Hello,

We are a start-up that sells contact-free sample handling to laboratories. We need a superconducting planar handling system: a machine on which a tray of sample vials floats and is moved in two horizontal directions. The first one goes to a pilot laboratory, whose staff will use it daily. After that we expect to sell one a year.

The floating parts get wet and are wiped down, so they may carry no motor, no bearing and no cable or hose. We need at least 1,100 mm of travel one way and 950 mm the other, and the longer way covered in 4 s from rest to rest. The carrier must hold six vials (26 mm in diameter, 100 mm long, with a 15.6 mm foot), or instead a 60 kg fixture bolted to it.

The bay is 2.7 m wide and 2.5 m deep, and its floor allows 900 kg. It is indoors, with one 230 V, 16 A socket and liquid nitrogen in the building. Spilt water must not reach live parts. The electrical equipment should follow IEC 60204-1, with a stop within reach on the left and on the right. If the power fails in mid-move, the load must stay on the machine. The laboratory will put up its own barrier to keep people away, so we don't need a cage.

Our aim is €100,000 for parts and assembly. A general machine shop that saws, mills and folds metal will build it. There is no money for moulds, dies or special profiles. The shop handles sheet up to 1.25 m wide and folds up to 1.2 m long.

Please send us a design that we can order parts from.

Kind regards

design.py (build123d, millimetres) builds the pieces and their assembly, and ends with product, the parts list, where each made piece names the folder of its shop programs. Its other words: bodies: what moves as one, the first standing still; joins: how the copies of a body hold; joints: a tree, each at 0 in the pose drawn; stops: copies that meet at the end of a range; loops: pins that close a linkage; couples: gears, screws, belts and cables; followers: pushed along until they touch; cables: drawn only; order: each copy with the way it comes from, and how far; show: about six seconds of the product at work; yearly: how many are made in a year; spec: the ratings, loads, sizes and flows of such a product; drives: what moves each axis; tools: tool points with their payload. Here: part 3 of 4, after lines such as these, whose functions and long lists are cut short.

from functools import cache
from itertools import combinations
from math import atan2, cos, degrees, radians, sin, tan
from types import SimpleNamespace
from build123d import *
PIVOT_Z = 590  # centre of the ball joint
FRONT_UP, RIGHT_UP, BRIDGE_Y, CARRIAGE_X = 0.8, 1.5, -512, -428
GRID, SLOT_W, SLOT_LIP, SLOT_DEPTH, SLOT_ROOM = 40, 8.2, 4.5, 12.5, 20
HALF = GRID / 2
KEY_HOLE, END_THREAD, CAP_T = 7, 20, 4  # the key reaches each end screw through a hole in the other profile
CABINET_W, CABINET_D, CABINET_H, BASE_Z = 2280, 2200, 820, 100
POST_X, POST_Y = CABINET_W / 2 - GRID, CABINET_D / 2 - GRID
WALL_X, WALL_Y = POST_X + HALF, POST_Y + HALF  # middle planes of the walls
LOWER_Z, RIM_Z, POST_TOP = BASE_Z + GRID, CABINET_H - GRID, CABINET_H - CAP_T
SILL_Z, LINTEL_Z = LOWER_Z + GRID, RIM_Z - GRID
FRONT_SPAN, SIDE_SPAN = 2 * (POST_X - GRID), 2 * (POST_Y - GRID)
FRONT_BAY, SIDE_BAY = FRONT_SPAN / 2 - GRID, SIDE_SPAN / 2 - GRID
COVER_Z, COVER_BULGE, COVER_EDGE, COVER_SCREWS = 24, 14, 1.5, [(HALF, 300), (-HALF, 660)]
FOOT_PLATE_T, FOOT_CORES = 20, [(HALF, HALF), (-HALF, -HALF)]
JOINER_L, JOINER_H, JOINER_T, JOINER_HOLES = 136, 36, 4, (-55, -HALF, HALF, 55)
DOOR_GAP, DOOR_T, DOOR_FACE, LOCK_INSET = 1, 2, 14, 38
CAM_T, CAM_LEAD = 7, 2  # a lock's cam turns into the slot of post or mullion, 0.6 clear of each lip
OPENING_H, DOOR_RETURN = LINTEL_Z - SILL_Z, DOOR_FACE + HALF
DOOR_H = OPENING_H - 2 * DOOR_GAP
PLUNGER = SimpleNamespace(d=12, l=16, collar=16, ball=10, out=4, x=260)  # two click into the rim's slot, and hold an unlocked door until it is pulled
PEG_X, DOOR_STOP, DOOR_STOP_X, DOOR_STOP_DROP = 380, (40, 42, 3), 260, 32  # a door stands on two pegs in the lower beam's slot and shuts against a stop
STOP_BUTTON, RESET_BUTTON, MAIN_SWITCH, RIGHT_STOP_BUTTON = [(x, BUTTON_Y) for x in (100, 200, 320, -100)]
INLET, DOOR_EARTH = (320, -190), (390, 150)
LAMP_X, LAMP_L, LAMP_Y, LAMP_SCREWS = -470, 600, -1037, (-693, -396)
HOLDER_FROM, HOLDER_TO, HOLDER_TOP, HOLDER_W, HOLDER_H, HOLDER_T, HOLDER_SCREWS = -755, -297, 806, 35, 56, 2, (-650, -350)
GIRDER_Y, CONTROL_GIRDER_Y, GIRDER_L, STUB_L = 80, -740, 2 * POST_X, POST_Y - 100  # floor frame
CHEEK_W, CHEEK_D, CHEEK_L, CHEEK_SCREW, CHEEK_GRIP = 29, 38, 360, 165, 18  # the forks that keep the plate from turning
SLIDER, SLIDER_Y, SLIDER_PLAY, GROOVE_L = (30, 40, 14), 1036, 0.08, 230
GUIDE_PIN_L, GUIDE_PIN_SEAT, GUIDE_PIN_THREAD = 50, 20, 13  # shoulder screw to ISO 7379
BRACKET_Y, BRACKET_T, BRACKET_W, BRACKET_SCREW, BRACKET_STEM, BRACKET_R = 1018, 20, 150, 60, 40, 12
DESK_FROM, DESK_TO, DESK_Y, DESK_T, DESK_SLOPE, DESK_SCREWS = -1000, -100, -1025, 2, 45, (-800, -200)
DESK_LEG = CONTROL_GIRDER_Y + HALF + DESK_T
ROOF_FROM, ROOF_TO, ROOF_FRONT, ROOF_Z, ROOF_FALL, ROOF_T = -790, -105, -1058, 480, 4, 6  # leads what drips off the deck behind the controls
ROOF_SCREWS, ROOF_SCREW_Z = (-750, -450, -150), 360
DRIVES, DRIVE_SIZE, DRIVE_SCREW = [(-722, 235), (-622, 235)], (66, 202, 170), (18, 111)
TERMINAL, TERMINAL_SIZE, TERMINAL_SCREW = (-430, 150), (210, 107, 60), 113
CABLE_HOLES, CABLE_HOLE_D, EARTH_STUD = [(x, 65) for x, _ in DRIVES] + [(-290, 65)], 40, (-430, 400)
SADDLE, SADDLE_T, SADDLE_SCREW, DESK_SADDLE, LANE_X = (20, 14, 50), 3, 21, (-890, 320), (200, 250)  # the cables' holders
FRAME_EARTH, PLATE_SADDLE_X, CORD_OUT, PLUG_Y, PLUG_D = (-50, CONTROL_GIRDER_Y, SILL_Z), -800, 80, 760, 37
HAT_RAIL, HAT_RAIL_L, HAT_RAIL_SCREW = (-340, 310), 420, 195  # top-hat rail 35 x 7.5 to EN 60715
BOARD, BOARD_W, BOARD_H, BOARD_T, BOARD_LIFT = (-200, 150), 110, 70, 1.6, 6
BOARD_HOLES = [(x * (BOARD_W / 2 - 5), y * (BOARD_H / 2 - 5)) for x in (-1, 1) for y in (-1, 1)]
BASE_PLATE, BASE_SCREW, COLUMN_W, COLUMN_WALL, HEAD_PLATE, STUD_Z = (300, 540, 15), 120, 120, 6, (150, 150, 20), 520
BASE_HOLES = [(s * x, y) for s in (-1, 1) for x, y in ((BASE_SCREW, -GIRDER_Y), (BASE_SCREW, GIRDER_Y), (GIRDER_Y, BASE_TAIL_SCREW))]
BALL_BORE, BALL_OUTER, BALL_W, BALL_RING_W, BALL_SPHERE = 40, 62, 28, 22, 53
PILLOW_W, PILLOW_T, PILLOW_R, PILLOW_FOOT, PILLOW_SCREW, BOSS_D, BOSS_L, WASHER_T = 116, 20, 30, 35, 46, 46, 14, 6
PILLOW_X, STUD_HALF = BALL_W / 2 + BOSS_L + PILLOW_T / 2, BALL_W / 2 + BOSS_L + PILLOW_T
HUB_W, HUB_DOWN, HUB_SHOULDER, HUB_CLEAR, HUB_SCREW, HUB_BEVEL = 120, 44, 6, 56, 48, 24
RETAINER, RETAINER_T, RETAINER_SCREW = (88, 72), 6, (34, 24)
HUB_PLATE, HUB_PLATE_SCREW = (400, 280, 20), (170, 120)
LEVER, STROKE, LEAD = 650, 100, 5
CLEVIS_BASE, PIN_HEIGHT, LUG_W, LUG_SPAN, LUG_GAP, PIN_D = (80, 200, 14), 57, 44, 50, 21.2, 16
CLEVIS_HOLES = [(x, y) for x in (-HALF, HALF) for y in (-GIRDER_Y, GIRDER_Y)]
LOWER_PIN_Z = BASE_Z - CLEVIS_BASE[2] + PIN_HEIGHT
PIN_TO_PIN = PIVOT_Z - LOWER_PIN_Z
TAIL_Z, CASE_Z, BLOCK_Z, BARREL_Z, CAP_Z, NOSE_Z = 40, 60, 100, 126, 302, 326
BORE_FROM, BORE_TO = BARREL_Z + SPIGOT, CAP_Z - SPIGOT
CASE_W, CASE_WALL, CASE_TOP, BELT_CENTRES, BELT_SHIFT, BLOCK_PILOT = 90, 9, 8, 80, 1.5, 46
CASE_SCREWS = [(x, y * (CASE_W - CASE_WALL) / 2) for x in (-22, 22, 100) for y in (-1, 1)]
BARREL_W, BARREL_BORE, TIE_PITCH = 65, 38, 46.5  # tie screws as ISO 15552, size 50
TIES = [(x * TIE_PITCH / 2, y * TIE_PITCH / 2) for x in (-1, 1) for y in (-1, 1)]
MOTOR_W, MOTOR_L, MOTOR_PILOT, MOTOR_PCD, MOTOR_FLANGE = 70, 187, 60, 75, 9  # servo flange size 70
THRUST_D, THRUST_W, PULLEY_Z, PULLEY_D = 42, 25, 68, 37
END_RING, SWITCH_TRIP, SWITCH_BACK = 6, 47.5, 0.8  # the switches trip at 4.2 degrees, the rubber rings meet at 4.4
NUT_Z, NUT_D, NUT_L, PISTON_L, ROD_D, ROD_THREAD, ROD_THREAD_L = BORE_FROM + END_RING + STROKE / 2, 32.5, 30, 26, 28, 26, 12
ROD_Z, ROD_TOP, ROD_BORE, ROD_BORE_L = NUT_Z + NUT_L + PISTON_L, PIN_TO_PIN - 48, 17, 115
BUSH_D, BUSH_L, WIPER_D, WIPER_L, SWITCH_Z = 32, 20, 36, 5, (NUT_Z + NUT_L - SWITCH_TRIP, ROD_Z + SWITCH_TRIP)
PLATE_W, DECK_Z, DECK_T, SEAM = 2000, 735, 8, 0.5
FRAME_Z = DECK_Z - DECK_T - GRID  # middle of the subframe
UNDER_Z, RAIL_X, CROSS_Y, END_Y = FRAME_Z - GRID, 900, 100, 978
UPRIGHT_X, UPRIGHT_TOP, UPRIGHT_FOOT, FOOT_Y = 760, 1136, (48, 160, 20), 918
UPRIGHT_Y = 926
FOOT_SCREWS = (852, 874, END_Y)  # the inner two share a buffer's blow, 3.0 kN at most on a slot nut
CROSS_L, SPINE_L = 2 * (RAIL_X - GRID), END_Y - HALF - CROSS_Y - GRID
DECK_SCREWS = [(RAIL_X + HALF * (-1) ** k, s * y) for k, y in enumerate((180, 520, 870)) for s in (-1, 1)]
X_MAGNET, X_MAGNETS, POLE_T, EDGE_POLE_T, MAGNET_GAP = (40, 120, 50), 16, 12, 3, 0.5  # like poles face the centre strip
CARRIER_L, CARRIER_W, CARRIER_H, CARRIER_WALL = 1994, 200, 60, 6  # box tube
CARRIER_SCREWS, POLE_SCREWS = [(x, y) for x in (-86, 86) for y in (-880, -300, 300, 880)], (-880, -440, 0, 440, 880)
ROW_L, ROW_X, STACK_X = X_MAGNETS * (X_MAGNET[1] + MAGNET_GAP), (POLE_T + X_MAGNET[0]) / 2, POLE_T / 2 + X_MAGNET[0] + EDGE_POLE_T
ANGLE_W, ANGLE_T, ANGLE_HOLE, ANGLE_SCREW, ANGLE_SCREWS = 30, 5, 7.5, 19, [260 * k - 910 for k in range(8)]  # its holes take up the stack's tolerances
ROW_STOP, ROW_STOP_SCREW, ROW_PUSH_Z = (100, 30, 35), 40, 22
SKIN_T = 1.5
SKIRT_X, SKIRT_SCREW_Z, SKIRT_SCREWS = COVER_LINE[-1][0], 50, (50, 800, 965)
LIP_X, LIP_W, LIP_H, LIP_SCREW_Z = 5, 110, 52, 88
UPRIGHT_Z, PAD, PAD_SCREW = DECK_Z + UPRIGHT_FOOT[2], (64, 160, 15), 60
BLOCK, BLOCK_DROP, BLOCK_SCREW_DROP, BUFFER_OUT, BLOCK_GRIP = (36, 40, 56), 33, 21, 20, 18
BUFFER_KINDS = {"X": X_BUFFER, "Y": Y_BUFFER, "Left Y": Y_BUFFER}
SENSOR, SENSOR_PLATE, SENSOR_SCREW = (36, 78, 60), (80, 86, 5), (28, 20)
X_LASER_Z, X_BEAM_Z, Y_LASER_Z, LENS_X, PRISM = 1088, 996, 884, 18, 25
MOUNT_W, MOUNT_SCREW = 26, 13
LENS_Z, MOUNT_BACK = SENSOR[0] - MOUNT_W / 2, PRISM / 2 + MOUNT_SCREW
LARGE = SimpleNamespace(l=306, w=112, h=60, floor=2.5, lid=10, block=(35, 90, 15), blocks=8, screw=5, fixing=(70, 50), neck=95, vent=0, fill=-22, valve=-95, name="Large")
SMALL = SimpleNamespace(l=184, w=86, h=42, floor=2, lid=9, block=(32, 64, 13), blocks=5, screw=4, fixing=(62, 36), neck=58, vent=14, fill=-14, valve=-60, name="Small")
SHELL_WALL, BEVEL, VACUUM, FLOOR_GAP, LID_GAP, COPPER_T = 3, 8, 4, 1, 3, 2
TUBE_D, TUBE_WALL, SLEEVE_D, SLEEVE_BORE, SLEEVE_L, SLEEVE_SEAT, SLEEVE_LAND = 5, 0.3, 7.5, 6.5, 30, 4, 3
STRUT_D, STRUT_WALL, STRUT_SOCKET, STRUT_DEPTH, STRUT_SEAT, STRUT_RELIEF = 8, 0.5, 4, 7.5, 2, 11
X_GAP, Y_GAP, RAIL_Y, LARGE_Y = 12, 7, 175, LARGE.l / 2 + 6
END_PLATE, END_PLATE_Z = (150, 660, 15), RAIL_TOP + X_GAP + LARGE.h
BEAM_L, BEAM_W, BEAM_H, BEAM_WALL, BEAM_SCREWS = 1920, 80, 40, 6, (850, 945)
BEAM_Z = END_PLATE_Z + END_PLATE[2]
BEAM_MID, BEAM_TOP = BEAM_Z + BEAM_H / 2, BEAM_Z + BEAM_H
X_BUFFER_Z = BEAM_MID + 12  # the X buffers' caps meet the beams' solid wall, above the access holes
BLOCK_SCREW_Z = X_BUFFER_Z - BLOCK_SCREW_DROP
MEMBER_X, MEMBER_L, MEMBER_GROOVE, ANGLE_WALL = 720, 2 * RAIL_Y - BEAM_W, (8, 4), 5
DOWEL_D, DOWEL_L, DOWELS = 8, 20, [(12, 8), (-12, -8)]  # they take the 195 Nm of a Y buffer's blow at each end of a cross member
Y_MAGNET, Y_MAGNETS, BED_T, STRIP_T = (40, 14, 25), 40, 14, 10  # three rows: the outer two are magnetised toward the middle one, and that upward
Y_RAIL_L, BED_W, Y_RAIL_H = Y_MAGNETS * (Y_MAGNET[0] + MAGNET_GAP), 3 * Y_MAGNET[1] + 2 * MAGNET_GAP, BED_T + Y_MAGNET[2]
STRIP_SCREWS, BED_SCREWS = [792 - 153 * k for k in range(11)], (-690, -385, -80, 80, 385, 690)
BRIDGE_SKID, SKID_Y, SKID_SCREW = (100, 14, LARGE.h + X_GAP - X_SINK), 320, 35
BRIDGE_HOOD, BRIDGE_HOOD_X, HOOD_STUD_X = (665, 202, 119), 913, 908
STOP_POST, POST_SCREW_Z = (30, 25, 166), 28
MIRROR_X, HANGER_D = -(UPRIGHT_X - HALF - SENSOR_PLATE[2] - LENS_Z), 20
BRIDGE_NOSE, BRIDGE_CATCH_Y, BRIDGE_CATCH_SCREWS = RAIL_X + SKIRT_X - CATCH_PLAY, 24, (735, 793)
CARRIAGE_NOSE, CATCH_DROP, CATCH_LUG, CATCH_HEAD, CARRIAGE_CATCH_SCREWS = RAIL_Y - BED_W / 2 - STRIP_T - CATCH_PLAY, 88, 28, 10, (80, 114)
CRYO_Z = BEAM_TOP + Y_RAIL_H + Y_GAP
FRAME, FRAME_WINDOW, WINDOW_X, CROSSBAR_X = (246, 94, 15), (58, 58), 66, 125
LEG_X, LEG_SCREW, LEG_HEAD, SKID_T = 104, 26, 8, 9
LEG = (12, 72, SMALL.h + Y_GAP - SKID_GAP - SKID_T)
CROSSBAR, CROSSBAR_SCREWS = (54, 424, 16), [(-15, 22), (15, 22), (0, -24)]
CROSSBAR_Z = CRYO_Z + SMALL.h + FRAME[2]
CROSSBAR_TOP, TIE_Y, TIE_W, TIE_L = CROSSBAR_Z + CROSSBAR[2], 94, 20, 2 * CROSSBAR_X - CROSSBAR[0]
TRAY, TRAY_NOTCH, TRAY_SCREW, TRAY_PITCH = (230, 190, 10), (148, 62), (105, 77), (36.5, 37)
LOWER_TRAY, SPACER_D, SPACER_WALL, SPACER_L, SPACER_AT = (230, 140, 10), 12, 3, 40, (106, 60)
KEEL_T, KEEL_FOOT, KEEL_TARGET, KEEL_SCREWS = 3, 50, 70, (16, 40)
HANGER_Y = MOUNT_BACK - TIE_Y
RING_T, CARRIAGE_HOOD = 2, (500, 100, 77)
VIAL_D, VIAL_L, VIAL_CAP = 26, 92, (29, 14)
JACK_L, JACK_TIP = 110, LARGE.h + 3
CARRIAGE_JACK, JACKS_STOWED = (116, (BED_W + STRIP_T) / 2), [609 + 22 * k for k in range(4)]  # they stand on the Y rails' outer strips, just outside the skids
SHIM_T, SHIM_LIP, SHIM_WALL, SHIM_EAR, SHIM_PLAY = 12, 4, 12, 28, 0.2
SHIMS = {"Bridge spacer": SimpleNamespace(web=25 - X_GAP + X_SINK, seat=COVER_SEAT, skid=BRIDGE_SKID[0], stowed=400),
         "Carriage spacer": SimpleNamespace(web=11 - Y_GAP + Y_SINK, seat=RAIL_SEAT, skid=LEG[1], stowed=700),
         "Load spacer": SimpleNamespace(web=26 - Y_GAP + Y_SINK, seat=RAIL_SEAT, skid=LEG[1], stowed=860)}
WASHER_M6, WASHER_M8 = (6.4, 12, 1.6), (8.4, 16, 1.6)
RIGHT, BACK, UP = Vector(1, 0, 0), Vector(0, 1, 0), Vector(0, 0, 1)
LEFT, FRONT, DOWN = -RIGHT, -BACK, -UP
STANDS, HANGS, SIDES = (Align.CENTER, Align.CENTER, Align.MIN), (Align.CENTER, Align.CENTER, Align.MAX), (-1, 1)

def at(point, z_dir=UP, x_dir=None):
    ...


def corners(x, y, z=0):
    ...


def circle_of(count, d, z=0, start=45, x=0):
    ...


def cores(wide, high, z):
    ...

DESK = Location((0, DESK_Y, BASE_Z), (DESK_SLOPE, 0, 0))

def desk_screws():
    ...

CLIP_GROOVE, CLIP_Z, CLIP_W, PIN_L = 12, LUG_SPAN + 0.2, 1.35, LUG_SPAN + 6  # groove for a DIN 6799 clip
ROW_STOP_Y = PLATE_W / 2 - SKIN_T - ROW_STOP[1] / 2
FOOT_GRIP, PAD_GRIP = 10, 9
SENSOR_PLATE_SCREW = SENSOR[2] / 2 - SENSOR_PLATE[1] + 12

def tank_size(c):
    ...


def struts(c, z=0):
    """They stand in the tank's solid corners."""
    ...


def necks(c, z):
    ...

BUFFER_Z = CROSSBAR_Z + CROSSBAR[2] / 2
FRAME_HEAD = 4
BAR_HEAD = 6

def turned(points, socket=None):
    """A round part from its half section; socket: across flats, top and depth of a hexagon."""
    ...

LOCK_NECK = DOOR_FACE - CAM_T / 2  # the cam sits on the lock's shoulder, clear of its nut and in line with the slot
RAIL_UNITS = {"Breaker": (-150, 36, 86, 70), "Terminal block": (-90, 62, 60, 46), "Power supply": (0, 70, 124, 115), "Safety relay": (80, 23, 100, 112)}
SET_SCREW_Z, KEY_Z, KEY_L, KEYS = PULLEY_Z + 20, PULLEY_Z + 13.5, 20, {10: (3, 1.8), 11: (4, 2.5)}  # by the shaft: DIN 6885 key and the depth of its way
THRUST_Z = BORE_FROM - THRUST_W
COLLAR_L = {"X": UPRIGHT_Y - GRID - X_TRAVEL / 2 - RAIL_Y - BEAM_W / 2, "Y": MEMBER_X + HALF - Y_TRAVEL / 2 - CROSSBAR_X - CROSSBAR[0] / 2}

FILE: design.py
@cache
def make_vial_cap():
    r, (d, high) = VIAL_D / 2, VIAL_CAP
    return turned([(0, 0), (r, 0), (r, 2 - high), (d / 2, 2 - high), (d / 2, 1), (d / 2 - 1, 2), (0, 2)])


# ================================================================ layout: where each copy lies, and in which order it goes in
PLACES, BODIES, JOINS, GROUPS, NAMED, BUFFERS = {}, {"frame": []}, [], [], {}, {}
HOME = Location()


class Unit:
    """A sub-assembly: its place, the body that it moves with, and the steps that build it."""
    count = 0

    def __init__(self, name, place=HOME, body="frame"):
        Unit.count += 1
        self.name, self.place, self.body, self.steps = f"{name} {Unit.count}", place, body, []

    def part(self, name, place=HOME, body=None):
        return Unit(name, self.place * place, body or self.body)

    def point(self, p):
        return (self.place * Pos(p)).position

    def way(self, v):
        return self.point(v) - self.place.position

    def copy(self, piece, place=HOME, body=None):
        PLACES.setdefault(piece, []).append(self.place * place)
        name = f"{piece}-{len(PLACES[piece])}"
        BODIES.setdefault(body or self.body, []).append(name)
        return name

    def step(self, names, way=UP, travel=80, **more):
        if isinstance(way, list):
            more["path"] = [self.way(v) for v in way]
        elif self.steps and "in_place" not in more:
            more |= {"from": self.way(way), "travel": travel}
        self.steps.append({"put": names, **more})

    def put(self, piece, places=HOME, way=UP, travel=80, body=None, join=None, **more):
        names = [self.copy(piece, p, body) for p in (places if isinstance(places, list) else [places])]
        self.step(names, way, travel, **more)
        if join:
            JOINS.extend([name, *join] for name in names)
        return names if isinstance(places, list) else names[0]

    def screws(self, piece, points, way=UP, then=()):
        travel = int(piece.rpartition("x")[2]) + 25
        return self.put(piece, [at(p, way) for p in points], [way * travel, *then] if then else way, travel)

    def take(self, unit, way=UP, travel=200):
        GROUPS.append({"group": unit.name, "steps": unit.steps})
        self.step(["@" + unit.name], way, travel)

    def profile(self, piece, place, length, nuts=(), ends=(), cells=(1, 2)):
        """A profile with its slot nuts (size, point, face) slid in and its end screws started."""
        unit, along = self.part(piece.lower()), (place * Pos(UP)).position - place.position
        unit.first = unit.put(piece, place)
        if nuts:
            unit.step([unit.copy(f"Slot nut M{m}", at(p, face, along)) for m, p, face in nuts], along, length + 30)
        for s in ends:
            unit.screws("Button screw M8x20", [(place * Pos(p)).position for p in cores(*cells, s * (length / 2 + SLOT_LIP))], along * s)
        return unit


PIVOT = Vector(0, 0, PIVOT_Z)
TILTED = Pos(PIVOT) * Rot(X=-FRONT_UP) * Rot(Y=-RIGHT_UP) * Pos(-PIVOT)
MACHINE = Unit("machine")
LEVERS = {"X": BACK, "Y": RIGHT}  # the cylinder for the X slide stands at the rear, that for Y on the right
FORKS = {-1: "front", 1: "rear"}
WALLS = [(FRONT, WALL_Y), (RIGHT, WALL_X), (BACK, WALL_Y), (LEFT, WALL_X)]
PLUG = Vector(-WALL_X - DOOR_FACE - CORD_OUT, PLUG_Y, PLUG_D / 2)
POSTS = [Vector(-POST_X, -POST_Y), Vector(POST_X, -POST_Y), Vector(POST_X, POST_Y), Vector(-POST_X, POST_Y)]


def lower_clevis(axis):
    return at(LEVERS[axis] * LEVER + UP * (LOWER_PIN_Z - PIN_HEIGHT), UP, LEVERS[axis])


def upper_clevis(axis):
    return at(LEVERS[axis] * LEVER + UP * UNDER_Z, DOWN, RIGHT)


def clevis_holes(place, z=0):
    return [(place * Pos(x, y, z)).position for x, y in CLEVIS_HOLES]


def joiner_points(out, far):
    return [out * (far - HALF) + UP.cross(out) * u + UP * (RIM_Z + HALF) for u in JOINER_HOLES]


def cheek_points(out):
    return [out * POST_Y + Vector(s * HALF, 0, PIVOT_Z + t * CHEEK_SCREW) for s in SIDES for t in SIDES]


def is_panel(out, s):
    """The front half of each side wall carries switches."""
    return (UP.cross(out) * s).Y < 0


def door_place(out, far, s):
    bay, high = FRONT_BAY if out.Y else SIDE_BAY, OPENING_H if is_panel(out, s) else DOOR_H
    return at(out * (far + DOOR_FACE) + UP.cross(out) * s * (GRID + bay / 2) + UP * (SILL_Z + high / 2), -out, out.cross(UP))


def panel_points(out, far, end, sides=SIDES):
    """Where a fixed panel is screwed to the beam (end -1) or to the rim (1)."""
    return [(door_place(out, far, s) * Pos(t * PEG_X, end * OPENING_H / 2, DOOR_FACE)).position for s in sides if is_panel(out, s) for t in SIDES]


def build_base():
    base = MACHINE.part("base frame")
    anchors = {axis: clevis_holes(lower_clevis(axis), CLEVIS_BASE[2]) for axis in LEVERS}
    centre = [Vector(x, y, BASE_Z) for x, y in CLEVIS_HOLES]
    pedestal = [Vector(x, y, SILL_Z) for x, y in BASE_HOLES]

    def wall(piece, out, far, length, nuts=()):
        along = UP.cross(out) if out.Y else BACK
        beam = base.profile(piece, at(out * far + UP * LOWER_Z, along, out), length, [*nuts, *[(6, p, UP) for p in panel_points(out, far, -1)]], SIDES)
        held = joiner_points(out, far)[1:3] + (cheek_points(out) if out.Y else [])
        mullion = base.profile("Mullion", at(out * far + UP * (SILL_Z + POST_TOP) / 2, DOWN, out), POST_TOP - SILL_Z, [(6, p, -out) for p in held], (1,))
        beam.take(mullion, along, length / 2 + 100)
        NAMED[piece, out.X, out.Y] = beam.first, mullion.first
        return beam

    def girder(y, nuts):
        saddles = [Pos(x, y, SILL_Z) * Rot(Z=180 * k) for k, x in enumerate(LANE_X[:1 + (y == CONTROL_GIRDER_Y)])]
        nuts += [(4, (p * Pos(X=-SADDLE_SCREW)).position, UP) for p in saddles]
        unit = base.profile("Floor girder", at((0, y, LOWER_Z), RIGHT, BACK), GIRDER_L, nuts, SIDES)
        unit.put("Cable saddle", saddles, UP, 20)
        unit.screws("Button screw M4x12", [(p * Pos(-SADDLE_SCREW, 0, SADDLE_T)).position for p in saddles])
        return unit

    base.take(wall("Side beam", LEFT, WALL_X, SIDE_SPAN))
    stacks = {name: Vector(shim.stowed, CONTROL_GIRDER_Y, SILL_Z) for name, shim in SHIMS.items()}
    nuts = [(6, (x, CONTROL_GIRDER_Y + HALF, LOWER_Z + HALF), BACK) for x in DESK_SCREWS] + [(6, p, UP) for p in (FRAME_EARTH, *stacks.values())]
    nuts += [(8, (x, CONTROL_GIRDER_Y, SILL_Z), UP) for x in JACKS_STOWED]
    base.take(girder(CONTROL_GIRDER_Y, nuts), FRONT, 400)
    for name, spot in stacks.items():
        for k in range(4):
            base.put(name, Pos(spot + UP * k * SHIM_T), UP, 20)
        base.put("Washer M6", Pos(spot + UP * 4 * SHIM_T), UP, 20)
        base.screws("Cap screw M6x60", [spot + UP * (4 * SHIM_T + WASHER_M6[2])])
    base.screws("Button screw M6x12", [FRAME_EARTH])
    base.put("Jack screw", [Pos(x, CONTROL_GIRDER_Y, SILL_Z - SLOT_DEPTH + JACK_L) for x in JACKS_STOWED], UP, JACK_L)  # the carriage's; each bears on the slot's floor and so clamps its nut
    for s in SIDES:
        nuts = [(8, p, DOWN) for p in anchors["Y"] + centre if p.Y * s > 0] + [(8, p, UP) for p in pedestal if p.Y == s * GIRDER_Y]
        base.take(girder(s * GIRDER_Y, nuts), BACK, 1200)
    for s in SIDES:
        place = at((s * GIRDER_Y, POST_Y - STUB_L / 2, LOWER_Z), BACK, RIGHT)
        nuts = [(8, p, DOWN) for p in anchors["X"] if p.X * s > 0] + [(8, p, UP) for p in pedestal if p.X == s * GIRDER_Y]
        base.take(base.profile("Floor stub", place, STUB_L, nuts, SIDES), RIGHT, 1300)
    base.take(wall("Side beam", RIGHT, WALL_X, SIDE_SPAN), FRONT, 2000)
    base.take(wall("Rear beam", BACK, WALL_Y, FRONT_SPAN), RIGHT, 1300)
    for k in (2, 3, 0, 1):
        turn = Pos(POSTS[k]) * Rot(Z=90 * k)
        NAMED["post", k] = base.put("Corner post", turn * Pos(Z=BASE_Z), UP, 200)
        base.put("Foot plate", turn * Pos(Z=BASE_Z), DOWN, 30)
        base.screws("Cap screw M8x35", [(turn * Pos(x, y, BASE_Z - FOOT_PLATE_T)).position for x, y in FOOT_CORES], DOWN)
        if k == 0:
            base.take(wall("Front beam", FRONT, WALL_Y, FRONT_SPAN, [(6, (x, -WALL_Y, BASE_Z), DOWN) for x in DESK_SCREWS]), UP, 760)
    base.put("Centre foot plate", Pos(Z=BASE_Z), DOWN, 30)
    base.screws("Cap screw M8x30", [p + DOWN * FOOT_PLATE_T for p in centre], DOWN)
    for spot in [*POSTS, Vector()]:
        foot = base.part("foot", Pos(spot))
        foot.put("Levelling foot")
        foot.put("Thin nut M16", Pos(Z=BASE_Z - FOOT_PLATE_T - 8))
        base.take(foot, DOWN, 120)
    for axis in LEVERS:
        base.put("Clevis", lower_clevis(axis), DOWN, 100)
        base.screws("Cap screw M8x25", clevis_holes(lower_clevis(axis)), DOWN)

    weldment = base.part("pedestal")
    foot = weldment.put("Pedestal base", Pos(Z=SILL_Z))
    column = weldment.put("Pedestal column", Pos(Z=SILL_Z + BASE_PLATE[2]), join=(foot, "weld"))  # MAG fillets all round
    weldment.put("Pedestal head", Pos(Z=STUD_Z), join=(column, "weld"))
    base.take(weldment)
    base.screws("Cap screw M8x25", [p + UP * BASE_PLATE[2] for p in pedestal])

    base.take(build_controls(), [BACK * 60, UP * 800])
    base.screws("Button screw M6x14", [(x, -WALL_Y, BASE_Z - DESK_T) for x in DESK_SCREWS], DOWN)
    base.screws("Button screw M6x14", [(x, CONTROL_GIRDER_Y + HALF + DESK_T, LOWER_Z + HALF) for x in DESK_SCREWS], BACK)
    return base

def build_controls():
    desk = Unit("controls", DESK)
    plate = desk.put("Mounting plate", DESK.inverse())
    posts = [(BOARD[0] + x, BOARD[1] + y) for x, y in BOARD_HOLES]
    desk.put("Standoff", [Pos(x, y, -DESK_T) for x, y in posts], DOWN, 20, join=(plate, "press"))
    desk.put("Clinch nut", [at((x, y, -DESK_T), DOWN) for x, y in desk_screws()], DOWN, 20, join=(plate, "press"))
    level = desk.part("roof", DESK.inverse())
    level.steps = desk.steps
    level.put("Clinch nut", [at((x, DESK_LEG - DESK_T, ROOF_SCREW_Z), FRONT) for x in ROOF_SCREWS], FRONT, 10, join=(plate, "press"))
    desk.put("Grommet", [Pos(p) for p in CABLE_HOLES], UP, 20, join=(plate, "snap"))
    desk.put("Cable saddle", Pos(DESK_SADDLE))
    desk.put("Interface board", Pos(*BOARD, BOARD_LIFT))
    desk.screws("Cap screw M3x6", [(x, y, BOARD_LIFT + BOARD_T) for x, y in posts])
    desk.put("Motor controller", [Pos(p) for p in DRIVES])
    desk.put("Control terminal", Pos(TERMINAL))
    rail = desk.put("Hat rail", Pos(HAT_RAIL))
    desk.screws("Button screw M4x8", [(x, y, {HAT_RAIL[1]: 1, EARTH_STUD[1]: 0, DESK_SADDLE[1]: SADDLE_T}.get(y, 2)) for x, y in desk_screws()], UP, [UP * 200])
    for name, (x, *_) in RAIL_UNITS.items():
        desk.put(name, Pos(HAT_RAIL[0] + x, HAT_RAIL[1]), UP, 30, join=(rail, "snap"))
    level.put("Drip roof", HOME, UP, 200)
    level.screws("Button screw M4x12", [(x, DESK_LEG + ROOF_T, ROOF_SCREW_Z) for x in ROOF_SCREWS], BACK)
    return desk


def build_cylinder(axis):
    """A servo motor turns the ball screw through a belt; the piston carries the rod."""
    foot, top = LEVERS[axis] * LEVER + UP * LOWER_PIN_Z, (TILTED * Pos(LEVERS[axis] * LEVER + PIVOT)).position
    along, out = (top - foot).normalized(), (top - foot).length - PIN_TO_PIN
    unit = Unit("cylinder", at(foot, along, LEVERS[axis] - along * along.dot(LEVERS[axis])), f"cylinder {axis}")
    rod_body, screw_body, rotor_body, named = f"rod {axis}", f"screw {axis}", f"rotor {axis}", SimpleNamespace(unit=unit, out=out, foot=foot, top=top)

    def pulley(part, piece, bore, x):
        w, sunk = KEYS[bore]
        part.put(f"Key {w}", Pos(x, 0, KEY_Z), BACK, 10)
        name = part.put(piece, Pos(x, 0, PULLEY_Z), DOWN, 40)
        part.put("Set screw M4x5", at((x, bore / 2 - sunk + w + 5, SET_SCREW_Z), BACK), BACK, 20)
        return name

    rod = unit.part("rod", Pos(Z=out), rod_body)
    named.screw, named.nut = unit.copy("Ball screw", HOME, screw_body), rod.copy("Ball nut", Pos(Z=NUT_Z))
    unit.step([named.screw, named.nut])
    piston = rod.put("Piston", Pos(Z=NUT_Z + NUT_L), join=(named.nut, "glue"))  # both threads are locked with adhesive
    rod.put("Piston rod", Pos(Z=ROD_Z), join=(piston, "glue"))
    unit.take(rod, UP, 160)
    block = unit.part("screw bearing")
    block.put("Bearing block", Pos(Z=BLOCK_Z))
    rings = [block.copy("Thrust bearing outer ring", Pos(Z=THRUST_Z)), block.copy("Thrust bearing inner ring", Pos(Z=THRUST_Z), screw_body)]
    block.step(rings, UP, 40)
    block.put("End ring", Pos(Z=BORE_FROM), UP, 20, join=(rings[0], "glue"))
    unit.take(block, DOWN, 80)
    unit.body = screw_body
    unit.put("Thin nut M12x1", Pos(Z=THRUST_Z - 6), DOWN, 50, join=(named.screw, "glue"))  # thread lock
    named.screw_pulley = pulley(unit, "Screw pulley", 10, 0)
    unit.body = f"cylinder {axis}"
    unit.put("Barrel", Pos(Z=BARREL_Z), UP, 320)
    for z in SWITCH_Z:
        switch = unit.part("limit switch")
        switch.put("Limit switch", at((-BARREL_BORE / 2 - SWITCH_BACK, 0, z), LEFT))
        switch.put("Thin nut M8x1", at((-BARREL_W / 2, 0, z), LEFT), RIGHT, 30)
        unit.take(switch, LEFT, 30)
    nose = unit.part("nose")
    cap = nose.put("Nose cap", Pos(Z=CAP_Z))
    nose.put("Rod bush", Pos(Z=BORE_TO), DOWN, 30, join=(cap, "press"))
    nose.put("Rod wiper", Pos(Z=NOSE_Z - WIPER_L), UP, 20, join=(cap, "press"))
    nose.put("End ring", Pos(Z=BORE_TO - END_RING), DOWN, 20, join=(cap, "glue"))
    unit.take(nose, UP, 140)
    unit.screws("Cap screw M6x40", [(x, y, NOSE_Z) for x, y in TIES])
    unit.put("Belt case", Pos(Z=CASE_Z), DOWN, 60)
    unit.screws("Cap screw M6x50", [(x, y, BLOCK_Z - CASE_TOP) for x, y in TIES], DOWN)
    motor = unit.part("motor", body=rotor_body)
    named.motor, named.rotor = unit.copy("Servo motor", Pos(BELT_CENTRES, 0, BLOCK_Z)), motor.copy("Servo rotor", Pos(BELT_CENTRES, 0, BLOCK_Z))
    motor.step([named.motor, named.rotor])
    named.motor_pulley = pulley(motor, "Motor pulley", 11, BELT_CENTRES)
    unit.take(motor, UP, 260)
    unit.screws("Cap screw M5x25", circle_of(4, MOTOR_PCD, BLOCK_Z + MOTOR_FLANGE, x=BELT_CENTRES))
    unit.put("Flange nut", [at(p, DOWN) for p in circle_of(4, MOTOR_PCD, BLOCK_Z - CASE_TOP, x=BELT_CENTRES)], DOWN, 50)
    named.belt = unit.put("Toothed belt", Pos(Z=PULLEY_Z + 1.2), in_place="wound")  # laid round the motor's pulley, slid over the other and pulled tight
    unit.put("Tail cover", Pos(Z=TAIL_Z), DOWN, 30)
    unit.screws("Cap screw M5x30", [(x, y, TAIL_Z) for x, y in CASE_SCREWS], DOWN)
    across = RIGHT if axis == "Y" else FRONT  # both upper pins lie along x
    for body, place, ball_body, ball, way in ((unit.body, HOME, "frame", at(foot, UP, LEVERS[axis]), DOWN),
                                              (rod_body, at((0, 0, PIN_TO_PIN + out), DOWN, across), "plate", TILTED * Pos(LEVERS[axis] * LEVER + PIVOT), UP)):
        eye = unit.part("rod end", place, body)
        eye.step([eye.copy("Rod end"), MACHINE.copy("Rod end ball", ball, ball_body)])
        eye.put("Thin nut M16", Pos(Z=TAIL_Z - 8 if way == DOWN else PIN_TO_PIN - ROD_TOP - 8), UP, 50)
        unit.take(eye, way, 40)
    NAMED[axis] = named
    return unit


def pin(unit, clevis):
    """Pin and clip through a clevis."""
    side, up = ((clevis * Pos(v)).position - clevis.position for v in (BACK, RIGHT))
    unit.put("Clevis pin", clevis * at((-LUG_SPAN / 2, 0, PIN_HEIGHT), RIGHT), [-up * 140, UP * 900])
    unit.put("E-clip", clevis * at((CLIP_Z - LUG_SPAN / 2, 0, PIN_HEIGHT), RIGHT, FRONT), side, 24)


def build_rim(out, far, s):
    bay, along = FRONT_BAY if out.Y else SIDE_BAY, UP.cross(out) * s
    nuts = [(6, joiner_points(out, far)[0 if s < 0 else 3], -out)]
    lit = out == FRONT and s < 0
    held = [Vector(x, -POST_Y, RIM_Z - HALF) for x in HOLDER_SCREWS] if lit else []
    place = at(out * far + along * (GRID + bay / 2) + UP * RIM_Z, along, out)
    stops = [] if is_panel(out, s) else [place.position - out * HALF + along * DOOR_STOP_X + DOWN * HALF]
    nuts += [(6, p, BACK) for p in held] + [(6, p, -out) for p in stops] + [(6, p, DOWN) for p in panel_points(out, far, 1, [s])]
    rim = MACHINE.profile("Long rim" if out.Y else "Side rim", place, bay, nuts, (1,))
    for p in stops:
        rim.put("Door stop", at(p, -out, out.cross(UP)), -out, 10)
        rim.screws("Button screw M6x14", [p - out * DOOR_STOP[2]], -out)
    if lit:
        rim.put("Lamp holder", Pos(0, -POST_Y, HOLDER_TOP), BACK, 30)
        rim.screws("Button screw M6x14", [p + BACK * HOLDER_T for p in held], BACK)
        rim.put("Lamp", Pos(LAMP_X, LAMP_Y, HOLDER_TOP - HOLDER_T), BACK, 30)
        rim.screws("Button screw M4x8", [(x, LAMP_Y, HOLDER_TOP) for x in LAMP_SCREWS])
    return rim


def build_door(out, far, s):
    door, lock_x = Unit("door", door_place(out, far, s)), (FRONT_BAY if out.Y else SIDE_BAY) / 2 - LOCK_INSET
    window = out == FRONT and s < 0
    sheet = door.put("Window door" if window else "Door" if out.Y else "Side door")
    if window:
        door.put("Window pane", Pos(Z=DOOR_T), join=(sheet, "glue"))
    locks = [Pos(X=t * lock_x) * Rot(Z=90 - 90 * t) for t in SIDES]
    door.put("Door lock", locks, DOWN, 30)
    door.put("Thin nut M16x1.5", [p * Pos(Z=DOOR_T) for p in locks], UP, 30)
    door.put("Lock cam", [p * Pos(Z=LOCK_NECK) for p in locks], UP, 20)
    door.screws("Button screw M5x10", [(t * lock_x, 0, LOCK_NECK + CAM_T) for t in SIDES])
    door.screws("Cap screw M4x8", [(t * PEG_X, -DOOR_H / 2, DOOR_FACE) for t in SIDES], FRONT)  # their heads are the pegs
    door.put("Thin nut M4", [at((t * PEG_X, DOOR_T - DOOR_H / 2, DOOR_FACE), BACK) for t in SIDES], BACK, 20)
    door.put("Ball plunger", [at((t * PLUNGER.x, DOOR_H / 2, DOOR_FACE), BACK) for t in SIDES], BACK, 30)
    door.put("Thin nut M12x1", [at((t * PLUNGER.x, DOOR_H / 2 - DOOR_T, DOOR_FACE), FRONT, RIGHT) for t in SIDES], FRONT, 30)
    return door


def build_panel(out, far, s):
    mains = out == LEFT
    panel = NAMED["panel", out.X] = Unit("panel", door_place(out, far, s))
    panel.put("Switch door" if mains else "Button door")
    switches = [("Stop button", STOP_BUTTON), ("Reset button", RESET_BUTTON), ("Switch knob", MAIN_SWITCH)] if mains else [("Stop button", RIGHT_STOP_BUTTON)]
    for piece, spot in switches:
        panel.put(piece, at(spot, DOWN), DOWN, 30)
        panel.put(f"{piece} contacts", at((*spot, DOOR_T), DOWN), UP, 30)
    if mains:
        panel.put("Gland", at(INLET, DOWN), DOWN, 30)
        panel.put("Thin nut M16x1.5", Pos(*INLET, DOOR_T), UP, 30)
        panel.screws("Button screw M5x10", [DOOR_EARTH], DOWN)
        panel.put("Flange nut", Pos(*DOOR_EARTH, DOOR_T), UP, 20)
    return panel


def close_wall(out, far):
    for s in SIDES:
        MACHINE.take((build_panel if is_panel(out, s) else build_door)(out, far, s), UP, 700)
        MACHINE.take(build_rim(out, far, s), UP, 120)
    for end in SIDES if out.X else ():
        MACHINE.screws("Button screw M6x12", [p + DOWN * end * DOOR_T for p in panel_points(out, far, end)], DOWN * end, [-out * 70, UP * 900])
    MACHINE.put("Joining plate", at(out * (far - HALF) + UP * (RIM_Z + HALF), -out, UP.cross(out)), -out, 10)
    MACHINE.put("Button screw M6x16", [at(p - out * JOINER_T, -out) for p in joiner_points(out, far)], -out, 20)


def cover_place(k):
    return Pos(POSTS[k]) * Rot(Z=180 * (k > 1)) * Pos(Y=-GRID)


def build_post_cover(k):
    """It hides the key holes of the side walls, so it goes on once those are tight."""
    cover = MACHINE.part("post cover", cover_place(k))
    NAMED["cover", k] = cover.put("Post cover", Pos(Z=COVER_Z))
    cover.screws("Button screw M6x10", [(x, SLOT_LIP, z) for x, z in COVER_SCREWS], BACK)
    cover.put("Cover cap", Pos(Z=COVER_Z - CAP_T), DOWN, 20, join=(NAMED["cover", k], "glue"))
    return cover


def build_slider(on, s):
    """It rides in the fork; a pin of the plate swivels and slides in it."""
    side, centre = FORKS[s], Vector(0, s * SLIDER_Y, PIVOT_Z - s * SLIDER_Y * tan(radians(FRONT_UP)))
    unit = Unit("slider", at(centre, BACK * s, RIGHT), f"{side} slider")
    block = unit.put("Guide slider")
    rings = [unit.copy("Guide outer ring"), MACHINE.copy("Guide inner ring", at(centre, on.way(BACK * s)), f"{side} ring")]
    unit.step(rings, UP, 20)
    JOINS.append([rings[0], block, "press"])
    on.take(unit, BACK * s, 30)
    on.put("Shoulder screw", at((0, s * (BRACKET_Y - GUIDE_PIN_SEAT), PIVOT_Z), BACK * s), BACK * s, 80)  # thread lock
    NAMED[side] = centre


def build_pivot(on):
    """The hub tilts with the plate; stud and cheeks belong to the pedestal. The stud's screws are tightened before the cheeks' are."""
    across = at(PIVOT, RIGHT, BACK)
    hub, fixed = on.part("pivot", across), Unit("cheeks", across)
    fixed.steps = hub.steps
    hub.put("Hub")
    hub.step([hub.copy("Ball outer ring"), fixed.copy("Ball inner ring")], UP, 40)
    hub.put("Retainer", Pos(Z=BALL_RING_W / 2), UP, 20)
    hub.screws("Button screw M6x16", corners(*RETAINER_SCREW, BALL_RING_W / 2 + RETAINER_T))
    fixed.put("Ball stud", HOME, UP, 100)
    for s in SIDES:
        fixed.put("Pivot cheek", at((0, 0, s * BALL_W / 2), UP * s, RIGHT * s), UP * s, 50)
        fixed.put("Stud washer", at((0, 0, s * STUD_HALF), UP * s), UP * s, 20)
        fixed.screws("Cap screw M12x30", [(0, 0, s * (STUD_HALF + WASHER_T))], UP * s)
    return hub


def build_subframe(plate):
    frame = plate.part("subframe")
    under = {axis: clevis_holes(upper_clevis(axis)) for axis in LEVERS}
    hub_screws = [Vector(p) for p in corners(*HUB_PLATE_SCREW, UNDER_Z)]

    def side(s):
        nuts = [(8, (s * x, s * y, FRAME_Z + GRID), UP) for x, y in DECK_SCREWS]
        return frame.profile("Side girder", at((s * RAIL_X, 0, FRAME_Z), BACK, RIGHT), 2 * (END_Y + HALF), nuts)

    frame.take(side(-1))
    for s in SIDES:
        half = frame.profile("Cross girder", at((0, s * CROSS_Y, FRAME_Z), RIGHT, BACK), CROSS_L, [(8, p, DOWN) for p in under["Y"] + hub_screws if p.Y * s > 0], SIDES, (2, 2))
        place = at((0, s * (END_Y - HALF - SPINE_L / 2), FRAME_Z), BACK, RIGHT)
        half.take(frame.profile("Spine", place, SPINE_L, [(8, p, DOWN) for p in under["X"] if s > 0], SIDES, (2, 2)), RIGHT, 1000)
        feet = {t: [(8, (t * UPRIGHT_X, s * y, FRAME_Z + GRID), UP) for y in FOOT_SCREWS] for t in SIDES}
        for t in SIDES:
            half.take(frame.profile("Stringer", Pos(X=t * UPRIGHT_X) * place, SPINE_L, feet[t][:-1], SIDES), RIGHT * t, 200)
        held = [Vector(t * BRACKET_SCREW, s * END_Y, UNDER_Z) for t in SIDES]
        nuts = [(8, p, DOWN) for p in held] + [feet[t][-1] for t in SIDES]
        saddle = at((PLATE_SADDLE_X, -END_Y - HALF, FRAME_Z - HALF), FRONT, RIGHT)  # holds the lasers' cables
        nuts += [(4, (saddle * Pos(X=-SADDLE_SCREW)).position, FRONT)] * (s < 0)
        half.take(frame.profile("End member", at((0, s * END_Y, FRAME_Z), RIGHT, BACK), CROSS_L, nuts, SIDES), RIGHT, 1800)
        if s < 0:
            half.put("Cable saddle", saddle, FRONT, 20)
            half.screws("Button screw M4x12", [(saddle * Pos(-SADDLE_SCREW, 0, SADDLE_T)).position], FRONT)
        half.put("Guide bracket", at((0, s * END_Y, UNDER_Z), UP, RIGHT * s), DOWN, 20)
        half.screws("Cap screw M8x30", [p + DOWN * BRACKET_T for p in held], DOWN)
        build_slider(half, s)
        frame.take(half, BACK * s, 1000)
    frame.take(side(1), BACK, 2000)
    frame.put("Hub plate", Pos(Z=UNDER_Z), DOWN, 30)
    frame.screws("Cap screw M8x30", [p + DOWN * HUB_PLATE[2] for p in hub_screws], DOWN)
    frame.take(build_pivot(frame), DOWN, 30)
    frame.screws("Cap screw M12x40", [(-HUB_SHOULDER / 2, s * HUB_SCREW, UNDER_Z) for s in SIDES])
    return frame


def build_x_rail(plate, turn):
    rail = plate.part("X rail", turn * Pos(RAIL_X, 0, DECK_Z))
    carrier = rail.put("Rail carrier")
    pole = rail.put("Centre pole", Pos(Z=CARRIER_H), UP, 20)
    rail.put("Cap screw M6x20", [at((0, y, CARRIER_H - CARRIER_WALL), DOWN) for y in POLE_SCREWS], DOWN, 100)

    def row_stop(s):
        rail.put("Row stop", at((0, s * ROW_STOP_Y, CARRIER_H), UP, RIGHT * s), UP, 60)
        rail.put("Cap screw M8x20", [at((t * ROW_STOP_SCREW, s * ROW_STOP_Y, CARRIER_H - CARRIER_WALL), DOWN) for t in SIDES], DOWN, 100)
        rail.screws("Set screw M8x30", [(t * ROW_X, s * ((ROW_L - MAGNET_GAP) / 2 + 30), CARRIER_H + ROW_PUSH_Z) for t in SIDES], BACK * s)

    row_stop(-1)
    grid = GridLocations(2 * ROW_X, X_MAGNET[1] + MAGNET_GAP, 2, X_MAGNETS).local_locations
    rail.put("X magnet", [p * Pos(Z=CARRIER_H) for p in grid], BACK, PLATE_W, join=(pole, "glue"))  # a screw jig pushes each along the pole, and holds it until its glue has set
    row_stop(1)
    for s in SIDES:
        rail.put("Edge pole", Pos(s * (STACK_X - EDGE_POLE_T / 2), 0, CARRIER_H), RIGHT * s, 70, join=(carrier, "glue"))  # let down on wooden wedges
        rail.put("Rail cheek", at((s * STACK_X, 0, CARRIER_H), FRONT * s, RIGHT * s), RIGHT * s, 60)
        rail.screws("Cap screw M6x14", [(s * (STACK_X + ANGLE_SCREW), y, CARRIER_H + ANGLE_T) for y in ANGLE_SCREWS])
    plate.take(rail, UP, 140)
    side = plate.part("rail covers", turn * Pos(RAIL_X, 0, DECK_Z))
    side.steps = plate.steps
    side.put("Cap screw M8x16", [Pos(x, y, CARRIER_WALL) for x, y in CARRIER_SCREWS], UP, 140)
    for s, piece in ((1, "Rail cover A"), (-1, "Rail cover B")):
        side.put(piece, HOME, UP, 140)
        side.screws("Button screw M5x8", [(SKIRT_X, s * y, SKIRT_SCREW_Z) for y in SKIRT_SCREWS], LEFT)
        side.screws("Button screw M5x10", [(0, s * PLATE_W / 2, LIP_SCREW_Z)], BACK * s)


def put_absorber(unit, kind, end, way, seat, key):
    """The slide pushes the rod in along way, until it meets the collar at end; seat: how far behind that the lock nut lies."""
    b, body = BUFFER_KINDS[kind], f"{key[0]} buffer {len(BUFFERS) + 1}"
    nose = end + way * (b.cap[1] + 0.5)
    parts = [unit.copy(f"{kind} absorber{part}", at(nose, way), body if part else None) for part in ("", " rod", " cap")]
    unit.step(parts, way, 160)
    collar = unit.put("Stop collar" if kind == "X" else f"{kind} stop collar", at(end, way), -way, 80)
    unit.put(f"Thin nut M{b.m}x1.5", at(end + way * seat, way, UP), way, 80)
    BUFFERS[key] = SimpleNamespace(body=body, on=unit.body, cap=parts[-1], stop=collar, at=unit.point(nose), axis=unit.way(way), stroke=b.stroke)


def build_mirror(on, centre, facing, seat):
    """facing: from the mount to its prism; seat: from the mount to what it is screwed on."""
    unit = on.part("mirror", at(centre - facing * PRISM / 2, facing, seat.cross(facing)))
    mount = unit.put("Mirror mount")
    unit.put("Mirror prism", at((0, -PRISM / 2, PRISM / 2), BACK, RIGHT), UP, 20, join=(mount, "glue"))
    return unit


def build_upright(plate, sx, sy):
    unit, inward, middle = plate.part("upright", Pos(sx * UPRIGHT_X, sy * UPRIGHT_Y)), LEFT * sx, FRONT * sy
    buffer = inward * HALF + middle * HALF
    sensors = [(inward, Y_LASER_Z), (-inward, X_LASER_Z)] if sx < 0 and sy < 0 else []
    nuts = [(8, buffer + UP * BLOCK_SCREW_Z, inward)]
    nuts += [(6, face * HALF + Vector(0, s * HALF, z + SENSOR_PLATE_SCREW), face) for face, z in sensors for s in SIDES]
    unit = unit.profile("Upright", Pos(Z=UPRIGHT_Z), UPRIGHT_TOP - UPRIGHT_Z, nuts)
    unit.put("Profile cap", Pos(Z=UPRIGHT_TOP), UP, 20, join=(unit.first, "press"))
    unit.put("Upright foot", Pos(Z=DECK_Z) * Rot(Z=90 - 90 * sy), DOWN, 20)
    unit.screws("Cap screw M8x30", cores(1, 2, UPRIGHT_Z - FOOT_GRIP), DOWN)
    unit.put("Buffer block", at(buffer + UP * X_BUFFER_Z, inward, UP.cross(inward)), inward, 20)
    unit.screws("Cap screw M8x30", [buffer + inward * BLOCK_GRIP + UP * BLOCK_SCREW_Z], inward)
    end = buffer + inward * BUFFER_OUT + UP * X_BUFFER_Z + middle * (BLOCK[1] / 2 + COLLAR_L["X"])
    put_absorber(unit, "X", end, -middle, COLLAR_L["X"] + BLOCK[1], ("X", sy, sx))
    for face, z in sensors:
        place = at(face * HALF + UP * z, face, UP.cross(face))
        unit.put("Sensor plate" if face == RIGHT else "Mirror plate", place, face, 20)
        unit.screws("Button screw M6x16", [(place * Pos(s * HALF, SENSOR_PLATE_SCREW, SENSOR_PLATE[2])).position for s in SIDES], face)
        looks = place * Pos(Z=SENSOR_PLATE[2]) * (HOME if face == RIGHT else Pos(Z=SENSOR[0]) * Rot(Y=180))
        unit.put("Y laser" if face == RIGHT else "X laser", looks, face, 20)
        if face == LEFT:
            centre = Vector(-HALF - SENSOR_PLATE[2] - MOUNT_W / 2, LENS_X, X_BEAM_Z)
            unit.take(build_mirror(unit, centre, BACK, RIGHT), face, 30)
            unit.screws("Cap screw M4x30", [centre + FRONT * MOUNT_BACK + face * MOUNT_W / 2], face)
        NAMED["laser", z] = unit.part("sensor", looks)
        unit.screws("Cap screw M4x40", [(place * Pos(s * SENSOR_SCREW[0], -SENSOR_SCREW[1], SENSOR_PLATE[2] + SENSOR[0])).position for s in SIDES], face)
    plate.take(unit, UP, 140)
    plate.screws("Cap screw M8x30", [(sx * UPRIGHT_X, sy * y, DECK_Z + FOOT_GRIP) for y in FOOT_SCREWS])


def build_cryostat(on, c, place):
    """The blocks lift the tank, and four struts pass the lift to the lid."""
    unit, tank_z = on.part("cryostat", place), c.floor + FLOOR_GAP
    top = tank_z + tank_size(c)[2]
    tank = unit.put(f"{c.name} tank", Pos(Z=tank_z))
    cover = unit.put(f"{c.name} tank lid", Pos(Z=top), join=(tank, "solder"))  # silver brazed
    tubes = unit.put(f"{c.name} neck tube", [Pos(p) for p in necks(c, top)], join=(cover, "solder"))
    grid = GridLocations(c.block[0] + MAGNET_GAP, 0, c.blocks, 1).local_locations
    unit.put(f"{c.name} YBCO block", [p * Pos(Z=tank_z) for p in grid], DOWN, 30, join=(tank, "glue"))
    unit.put("Cold strut", [Pos(p) for p in struts(c, top - STRUT_SOCKET)], join=(tank, "glue"))
    unit.put(f"{c.name} insulation", Pos(Z=tank_z), DOWN, 60, join=(tank, "glue"))
    unit.put(f"{c.name} blanket", Pos(Z=top + COPPER_T), UP, 60, join=(cover, "glue"))
    lid = unit.put(f"{c.name} lid", Pos(Z=c.h - c.lid))
    sleeves = unit.put("Neck sleeve", [Pos(p) for p in necks(c, c.h - SLEEVE_SEAT)], UP, 40, join=(lid, "glue"))
    JOINS.extend([*pair, "solder"] for pair in zip(tubes, sleeves))  # silver brazed, before the sleeve's foot is sealed: the cold tube pulls on its mouth
    unit.put(f"{c.name} shell", HOME, DOWN, 70, join=(lid, "glue"))  # vacuum epoxy all round
    unit.put("Seal-off valve", Pos(c.valve, 0, c.h), UP, 20)
    return unit


def build_y_rail(on, turn):
    unit = on.part("Y rail", turn * Pos(0, -RAIL_Y))
    rail = unit.part("magnet rail", Pos(Z=BEAM_TOP) * Rot(Z=180))
    bed = rail.put("Rail bed")
    rail.put("Outer strip", Pos(Y=(BED_W + STRIP_T) / 2), BACK, 20)
    rail.put("Inner strip", Pos(Y=-(BED_W + STRIP_T) / 2), FRONT, 20)
    rail.screws("Countersunk screw M5x60", [(x, -BED_W / 2 - STRIP_T, BED_T / 2) for x in STRIP_SCREWS], FRONT)
    for piece, rows in (("Y side magnet", 2), ("Y centre magnet", 1)):
        grid = GridLocations(Y_MAGNET[0] + MAGNET_GAP, 2 * (Y_MAGNET[1] + MAGNET_GAP), Y_MAGNETS, rows).local_locations
        rail.put(piece, [p * Pos(Z=BED_T) for p in grid], UP, 30, join=(bed, "glue"))
    unit.first = unit.put("Bridge beam", Pos(Z=BEAM_MID))
    for s in SIDES:
        unit.put("Bridge catch", at((0, BRIDGE_CATCH_Y, BEAM_Z), FRONT * s, RIGHT * s), DOWN, 40)
        unit.put("Cap screw M8x35", [Pos(s * x, BRIDGE_CATCH_Y, BEAM_Z + BEAM_WALL) for x in BRIDGE_CATCH_SCREWS], UP, 100)
    unit.take(rail, UP, 40)
    unit.put("Cap screw M6x16", [at((x, 0, BEAM_TOP - BEAM_WALL), DOWN) for x in BED_SCREWS], DOWN, 60)
    return unit


def build_cross_member(bridge, s):
    unit, x, out = bridge.part("cross member"), s * MEMBER_X, RIGHT * s
    member = unit.put("Right cross member" if s > 0 else "Left cross member", at((x, 0, BEAM_MID), FRONT * s, out))
    for u in SIDES:
        spots = [(x + s * dx, u * (MEMBER_L / 2 + BEAM_WALL), BEAM_MID + z) for dx, z in DOWELS]
        unit.put("Dowel", [at(p, FRONT * u) for p in spots], BACK * u, 30, join=(member, "press"))
    foot = Vector(x + s * (HALF + STOP_POST[0] / 2), 0, BEAM_Z)
    unit.put("Stop post" if s > 0 else "Left stop post", Pos(foot), out, 20)
    unit.screws("Cap screw M12x50", [foot + out * STOP_POST[0] / 2 + UP * POST_SCREW_Z], out)
    if s < 0:
        unit.put("Mirror hanger", Pos(MIRROR_X, HANGER_Y, BEAM_Z), DOWN, 20)
        unit.take(build_mirror(unit, Vector(MIRROR_X, -TIE_Y, Y_LASER_Z), FRONT, UP), DOWN, 30)
        unit.screws("Cap screw M4x70", [(MIRROR_X, HANGER_Y, Y_LASER_Z - MOUNT_W / 2)], DOWN)
    return unit


def put_hood(unit, piece, place, seats, studs):
    unit.put(piece, place, UP, 140)
    unit.put("Dome nut", [Pos(p) * Pos(Z=seats + SKIN_T) for p in studs], UP, 20)


def build_bridge(plate):
    bridge = plate.part("bridge", Pos(Y=BRIDGE_Y), "bridge")
    rails = [build_y_rail(bridge, Rot(Z=180 * k)) for k in (0, 1)]
    NAMED["X strikers"] = [rail.first for rail in rails]
    bridge.take(rails[0])
    for s in SIDES:
        bridge.take(build_cross_member(bridge, s), BACK, 60)
    bridge.take(rails[1], BACK, 60)
    for u in SIDES:
        face = u * MEMBER_L / 2
        bridge.put("Cap screw M6x20", [at((s * MEMBER_X, face + u * BEAM_WALL, BEAM_MID), BACK * u) for s in SIDES], BACK * u, 110)
        for x, t in [(s * MEMBER_X + t * HALF, t) for s in SIDES for t in SIDES]:
            corner = bridge.part("corner", at((x, face, BEAM_MID), DOWN * t * u, RIGHT * t))
            corner.steps = bridge.steps
            bracket = corner.put("Angle bracket", HOME, DOWN * t * u, 60)
            corner.put("Button screw M6x12", at((HALF, ANGLE_WALL, 0), BACK), BACK, 14)
            corner.put("Button screw M6x14", at((ANGLE_WALL, HALF, 0), RIGHT), RIGHT, 20)
            corner.put("Bracket cap", HOME, Vector(1, 1).normalized(), 40, join=(bracket, "snap"))
    for s, kind in zip(SIDES, ("Left Y", "Y")):  # both strike a crossbar, on the carriage's centre line
        end = Vector(s * (MEMBER_X + HALF - COLLAR_L["Y"]), 0, BUFFER_Z)
        put_absorber(bridge, kind, end, RIGHT * s, COLLAR_L["Y"] + STOP_POST[0], ("Y", s, 1))
    for s in SIDES:
        end = bridge.part("bridge end", Pos(s * RAIL_X, 0, END_PLATE_Z) * Rot(Z=90 - 90 * s))
        end.put("End plate")
        for u in SIDES:
            end.take(build_cryostat(end, LARGE, Pos(0, u * LARGE_Y, -LARGE.h) * Rot(Z=90 * u)), DOWN, 80)
        end.screws("Cap screw M5x20", [(x, u * LARGE_Y + y, END_PLATE[2]) for u in SIDES for y, x, _ in corners(*LARGE.fixing)])
        end.put("Bridge skid", [Pos(Y=u * SKID_Y) for u in SIDES], DOWN, 80)
        end.screws("Cap screw M6x30", corners(SKID_SCREW, SKID_Y, END_PLATE[2]))
        jack = end.part("jack")
        jack.put("Jack screw", Pos(Z=JACK_L - JACK_TIP))
        jack.put("Thin nut M8", Pos(Z=END_PLATE[2]), DOWN, JACK_L)
        end.take(jack, UP, JACK_L)
        bridge.take(end, DOWN, 80)
        bridge.put("Cap screw M8x20", [Pos(s * x, u * RAIL_Y, BEAM_Z + BEAM_WALL) for x in BEAM_SCREWS for u in SIDES], UP, 60)
        studs = [(s * HOOD_STUD_X, u * RAIL_Y) for u in SIDES]
        bridge.screws("Set screw M6x16", [(*p, BEAM_TOP + 8) for p in studs])
        put_hood(bridge, "Bridge hood", Pos(s * BRIDGE_HOOD_X, 0, BEAM_TOP + SKIN_T) * Rot(Z=-90 * s), BEAM_TOP, studs)
    return bridge

def build_carriage(bridge):
    unit = bridge.part("carriage", Pos(X=CARRIAGE_X), "carriage")
    mid = CROSSBAR_Z + CROSSBAR[2] / 2
    unit.put("Tie bar", Pos(0, -TIE_Y, CROSSBAR_Z))
    left = unit.put("Crossbar", Pos(-CROSSBAR_X, 0, CROSSBAR_Z) * Rot(Z=180), LEFT, 30)
    unit.put("Tie bar", Pos(0, TIE_Y, CROSSBAR_Z) * Rot(Z=180), RIGHT, 30)
    NAMED["Y strikers"] = [left, unit.put("Crossbar", Pos(CROSSBAR_X, 0, CROSSBAR_Z), RIGHT, 30)]
    for s in SIDES:
        unit.screws("Cap screw M5x60", [(s * (CROSSBAR_X + CROSSBAR[0] / 2 - BAR_HEAD), u * TIE_Y, mid) for u in SIDES], RIGHT * s)
    for s, u in [(s, u) for s in SIDES for u in SIDES]:
        foot = unit.part("bearing", Pos(s * CROSSBAR_X, u * RAIL_Y, CRYO_Z + SMALL.h))
        foot.put("Cryostat frame", Rot(Z=90 - 90 * u))
        foot.take(build_cryostat(foot, SMALL, Pos(Z=-SMALL.h) * Rot(Z=90 - 90 * s)), DOWN, 60)
        foot.screws("Cap screw M4x16", corners(*SMALL.fixing, FRAME[2] - FRAME_HEAD))
        foot.put("Frame leg", [Pos(X=t * LEG_X) for t in SIDES], DOWN, 60)
        foot.put("Carriage skid", [Pos(t * LEG_X, 0, -LEG[2]) for t in SIDES], DOWN, 20)
        foot.screws("Cap screw M4x50", corners(LEG_X, LEG_SCREW, FRAME[2] - LEG_HEAD))
        unit.take(foot, DOWN, 40)
        unit.screws("Cap screw M5x20", [(s * CROSSBAR_X + x, u * (RAIL_Y + y), CROSSBAR_TOP - BAR_HEAD) for x, y in CROSSBAR_SCREWS])
        unit.put("Carriage catch", at((s * CROSSBAR_X, 0, CROSSBAR_Z), RIGHT * u, BACK * u), DOWN, 100)
        for y, grip, screw in zip(CARRIAGE_CATCH_SCREWS, (CATCH_LUG, CATCH_DROP - CATCH_HEAD), ("Cap screw M8x40", "Cap screw M8x90")):
            seat = Vector(s * CROSSBAR_X, u * y, CROSSBAR_Z - grip)
            unit.put("Washer M8", at(seat, DOWN), DOWN, 30)
            unit.screws(screw, [seat + DOWN * WASHER_M8[2]], DOWN)
    unit.put("Tray spacer", [Pos(p) for p in corners(*SPACER_AT, CROSSBAR_Z - SPACER_L)], DOWN, 30)
    floor = CROSSBAR_Z - SPACER_L
    lower = unit.put("Lower tray", Pos(Z=floor), DOWN, 120)
    unit.screws("Cap screw M5x60", corners(*SPACER_AT, floor - LOWER_TRAY[2]), DOWN)
    unit.put("Keel", Pos(0, -TIE_Y, CROSSBAR_Z), DOWN, 120)
    unit.screws("Button screw M5x10", [(x, -TIE_Y, CROSSBAR_Z - KEEL_T) for x in KEEL_SCREWS], DOWN)
    unit.put("Tray", Pos(Z=CROSSBAR_TOP), UP, 20)
    unit.screws("Cap screw M4x20", corners(*TRAY_SCREW, CROSSBAR_TOP + TRAY[2]))
    for u in SIDES:
        studs = [(s * CROSSBAR_X, u * RAIL_Y) for s in SIDES]
        unit.screws("Set screw M6x20", [(*p, CROSSBAR_TOP + 10) for p in studs])
        unit.put("Hood ring", [Pos(*p, CROSSBAR_TOP) for p in studs], UP, 20)
        put_hood(unit, "Carriage hood", Pos(0, u * RAIL_Y, CROSSBAR_TOP + RING_T + SKIN_T) * Rot(Z=90 - 90 * u), CROSSBAR_TOP + RING_T, studs)
    for place in GridLocations(2 * TRAY_PITCH[0], 2 * TRAY_PITCH[1], 3, 2).local_locations:
        vial = unit.put("Vial", place * Pos(Z=floor), UP, 100, join=(lower, "rests"))
        unit.put("Vial cap", place * Pos(Z=floor + VIAL_L), UP, 20, join=(vial, "press"))
    return unit


def build_machine():
    MACHINE.take(build_base())
    plate = Unit("plate", TILTED, "plate")
    plate.steps = MACHINE.steps
    for axis in LEVERS:
        MACHINE.take(build_cylinder(axis), UP, 700)
        pin(MACHINE, lower_clevis(axis))
        plate.put("Clevis", upper_clevis(axis), UP, 60)
        pin(plate, upper_clevis(axis))
    for out, far in WALLS[1::2]:
        close_wall(out, far)
    for k in range(len(POSTS)):
        MACHINE.take(build_post_cover(k), UP, 820)
    MACHINE.take(build_subframe(plate), UP, 400)
    MACHINE.put("Cap screw M10x50", [Pos(p) for p in corners(PILLOW_X, PILLOW_SCREW, STUD_Z + PILLOW_FOOT)], UP, 240)
    for out in (FRONT, BACK):
        for s in SIDES:
            MACHINE.put("Guide cheek", at(out * POST_Y + Vector(s * GRID, 0, PIVOT_Z), -out, RIGHT * s), [RIGHT * s * 60, out * 200])
        MACHINE.screws("Cap screw M6x30", [p - out * CHEEK_GRIP for p in cheek_points(out)], -out, [RIGHT * 200, out * 300])
    for axis in LEVERS:
        plate.screws("Cap screw M8x25", clevis_holes(upper_clevis(axis), CLEVIS_BASE[2]), DOWN, [LEFT * 300 if axis == "Y" else RIGHT * 300, FRONT * 2200])
    for k, s in enumerate((1, -1)):
        turn = Rot(Z=180 * k)
        plate.put("Deck half", turn * Pos(Z=DECK_Z), UP, 200)
        plate.screws("Countersunk screw M8x20", [(s * x, s * y, DECK_Z) for x, y in DECK_SCREWS])
        build_x_rail(plate, turn)
    for s in SIDES:
        plate.put("Spacer pad", Pos(s * UPRIGHT_X, 0, DECK_Z), UP, 140)
        plate.screws("Cap screw M6x16", [(s * UPRIGHT_X, t * PAD_SCREW, DECK_Z + PAD_GRIP) for t in SIDES])
        for t in SIDES:
            build_upright(plate, s, t)
    for out, far in WALLS[::2]:
        close_wall(out, far)
    for k, spot in enumerate(POSTS):
        MACHINE.put("Post cap", Pos(spot + UP * POST_TOP) * Rot(Z=90 * k), UP, 20, join=(NAMED["post", k], "press"))
        MACHINE.put("Cover cap", cover_place(k) * Pos(Z=POST_TOP), UP, 20, join=(NAMED["cover", k], "glue"))
    for (out, far), piece in zip(WALLS, ("Front beam", "Side beam", "Rear beam", "Side beam")):
        MACHINE.put("Profile cap", at(out * far + UP * POST_TOP, UP, out), UP, 20, join=(NAMED[piece, out.X, out.Y][1], "press"))
    MACHINE.put("Mains plug", at(PLUG, BACK, RIGHT), LEFT, 60)
    bridge = build_bridge(plate)
    plate.take(bridge, UP, 400)
    carriage = build_carriage(bridge)
    plate.take(carriage, UP, 250)
    return plate, bridge, carriage


PLATE, BRIDGE, CARRIAGE = build_machine()


def copies(name, piece):
    return [place * piece for place in PLACES[name]]
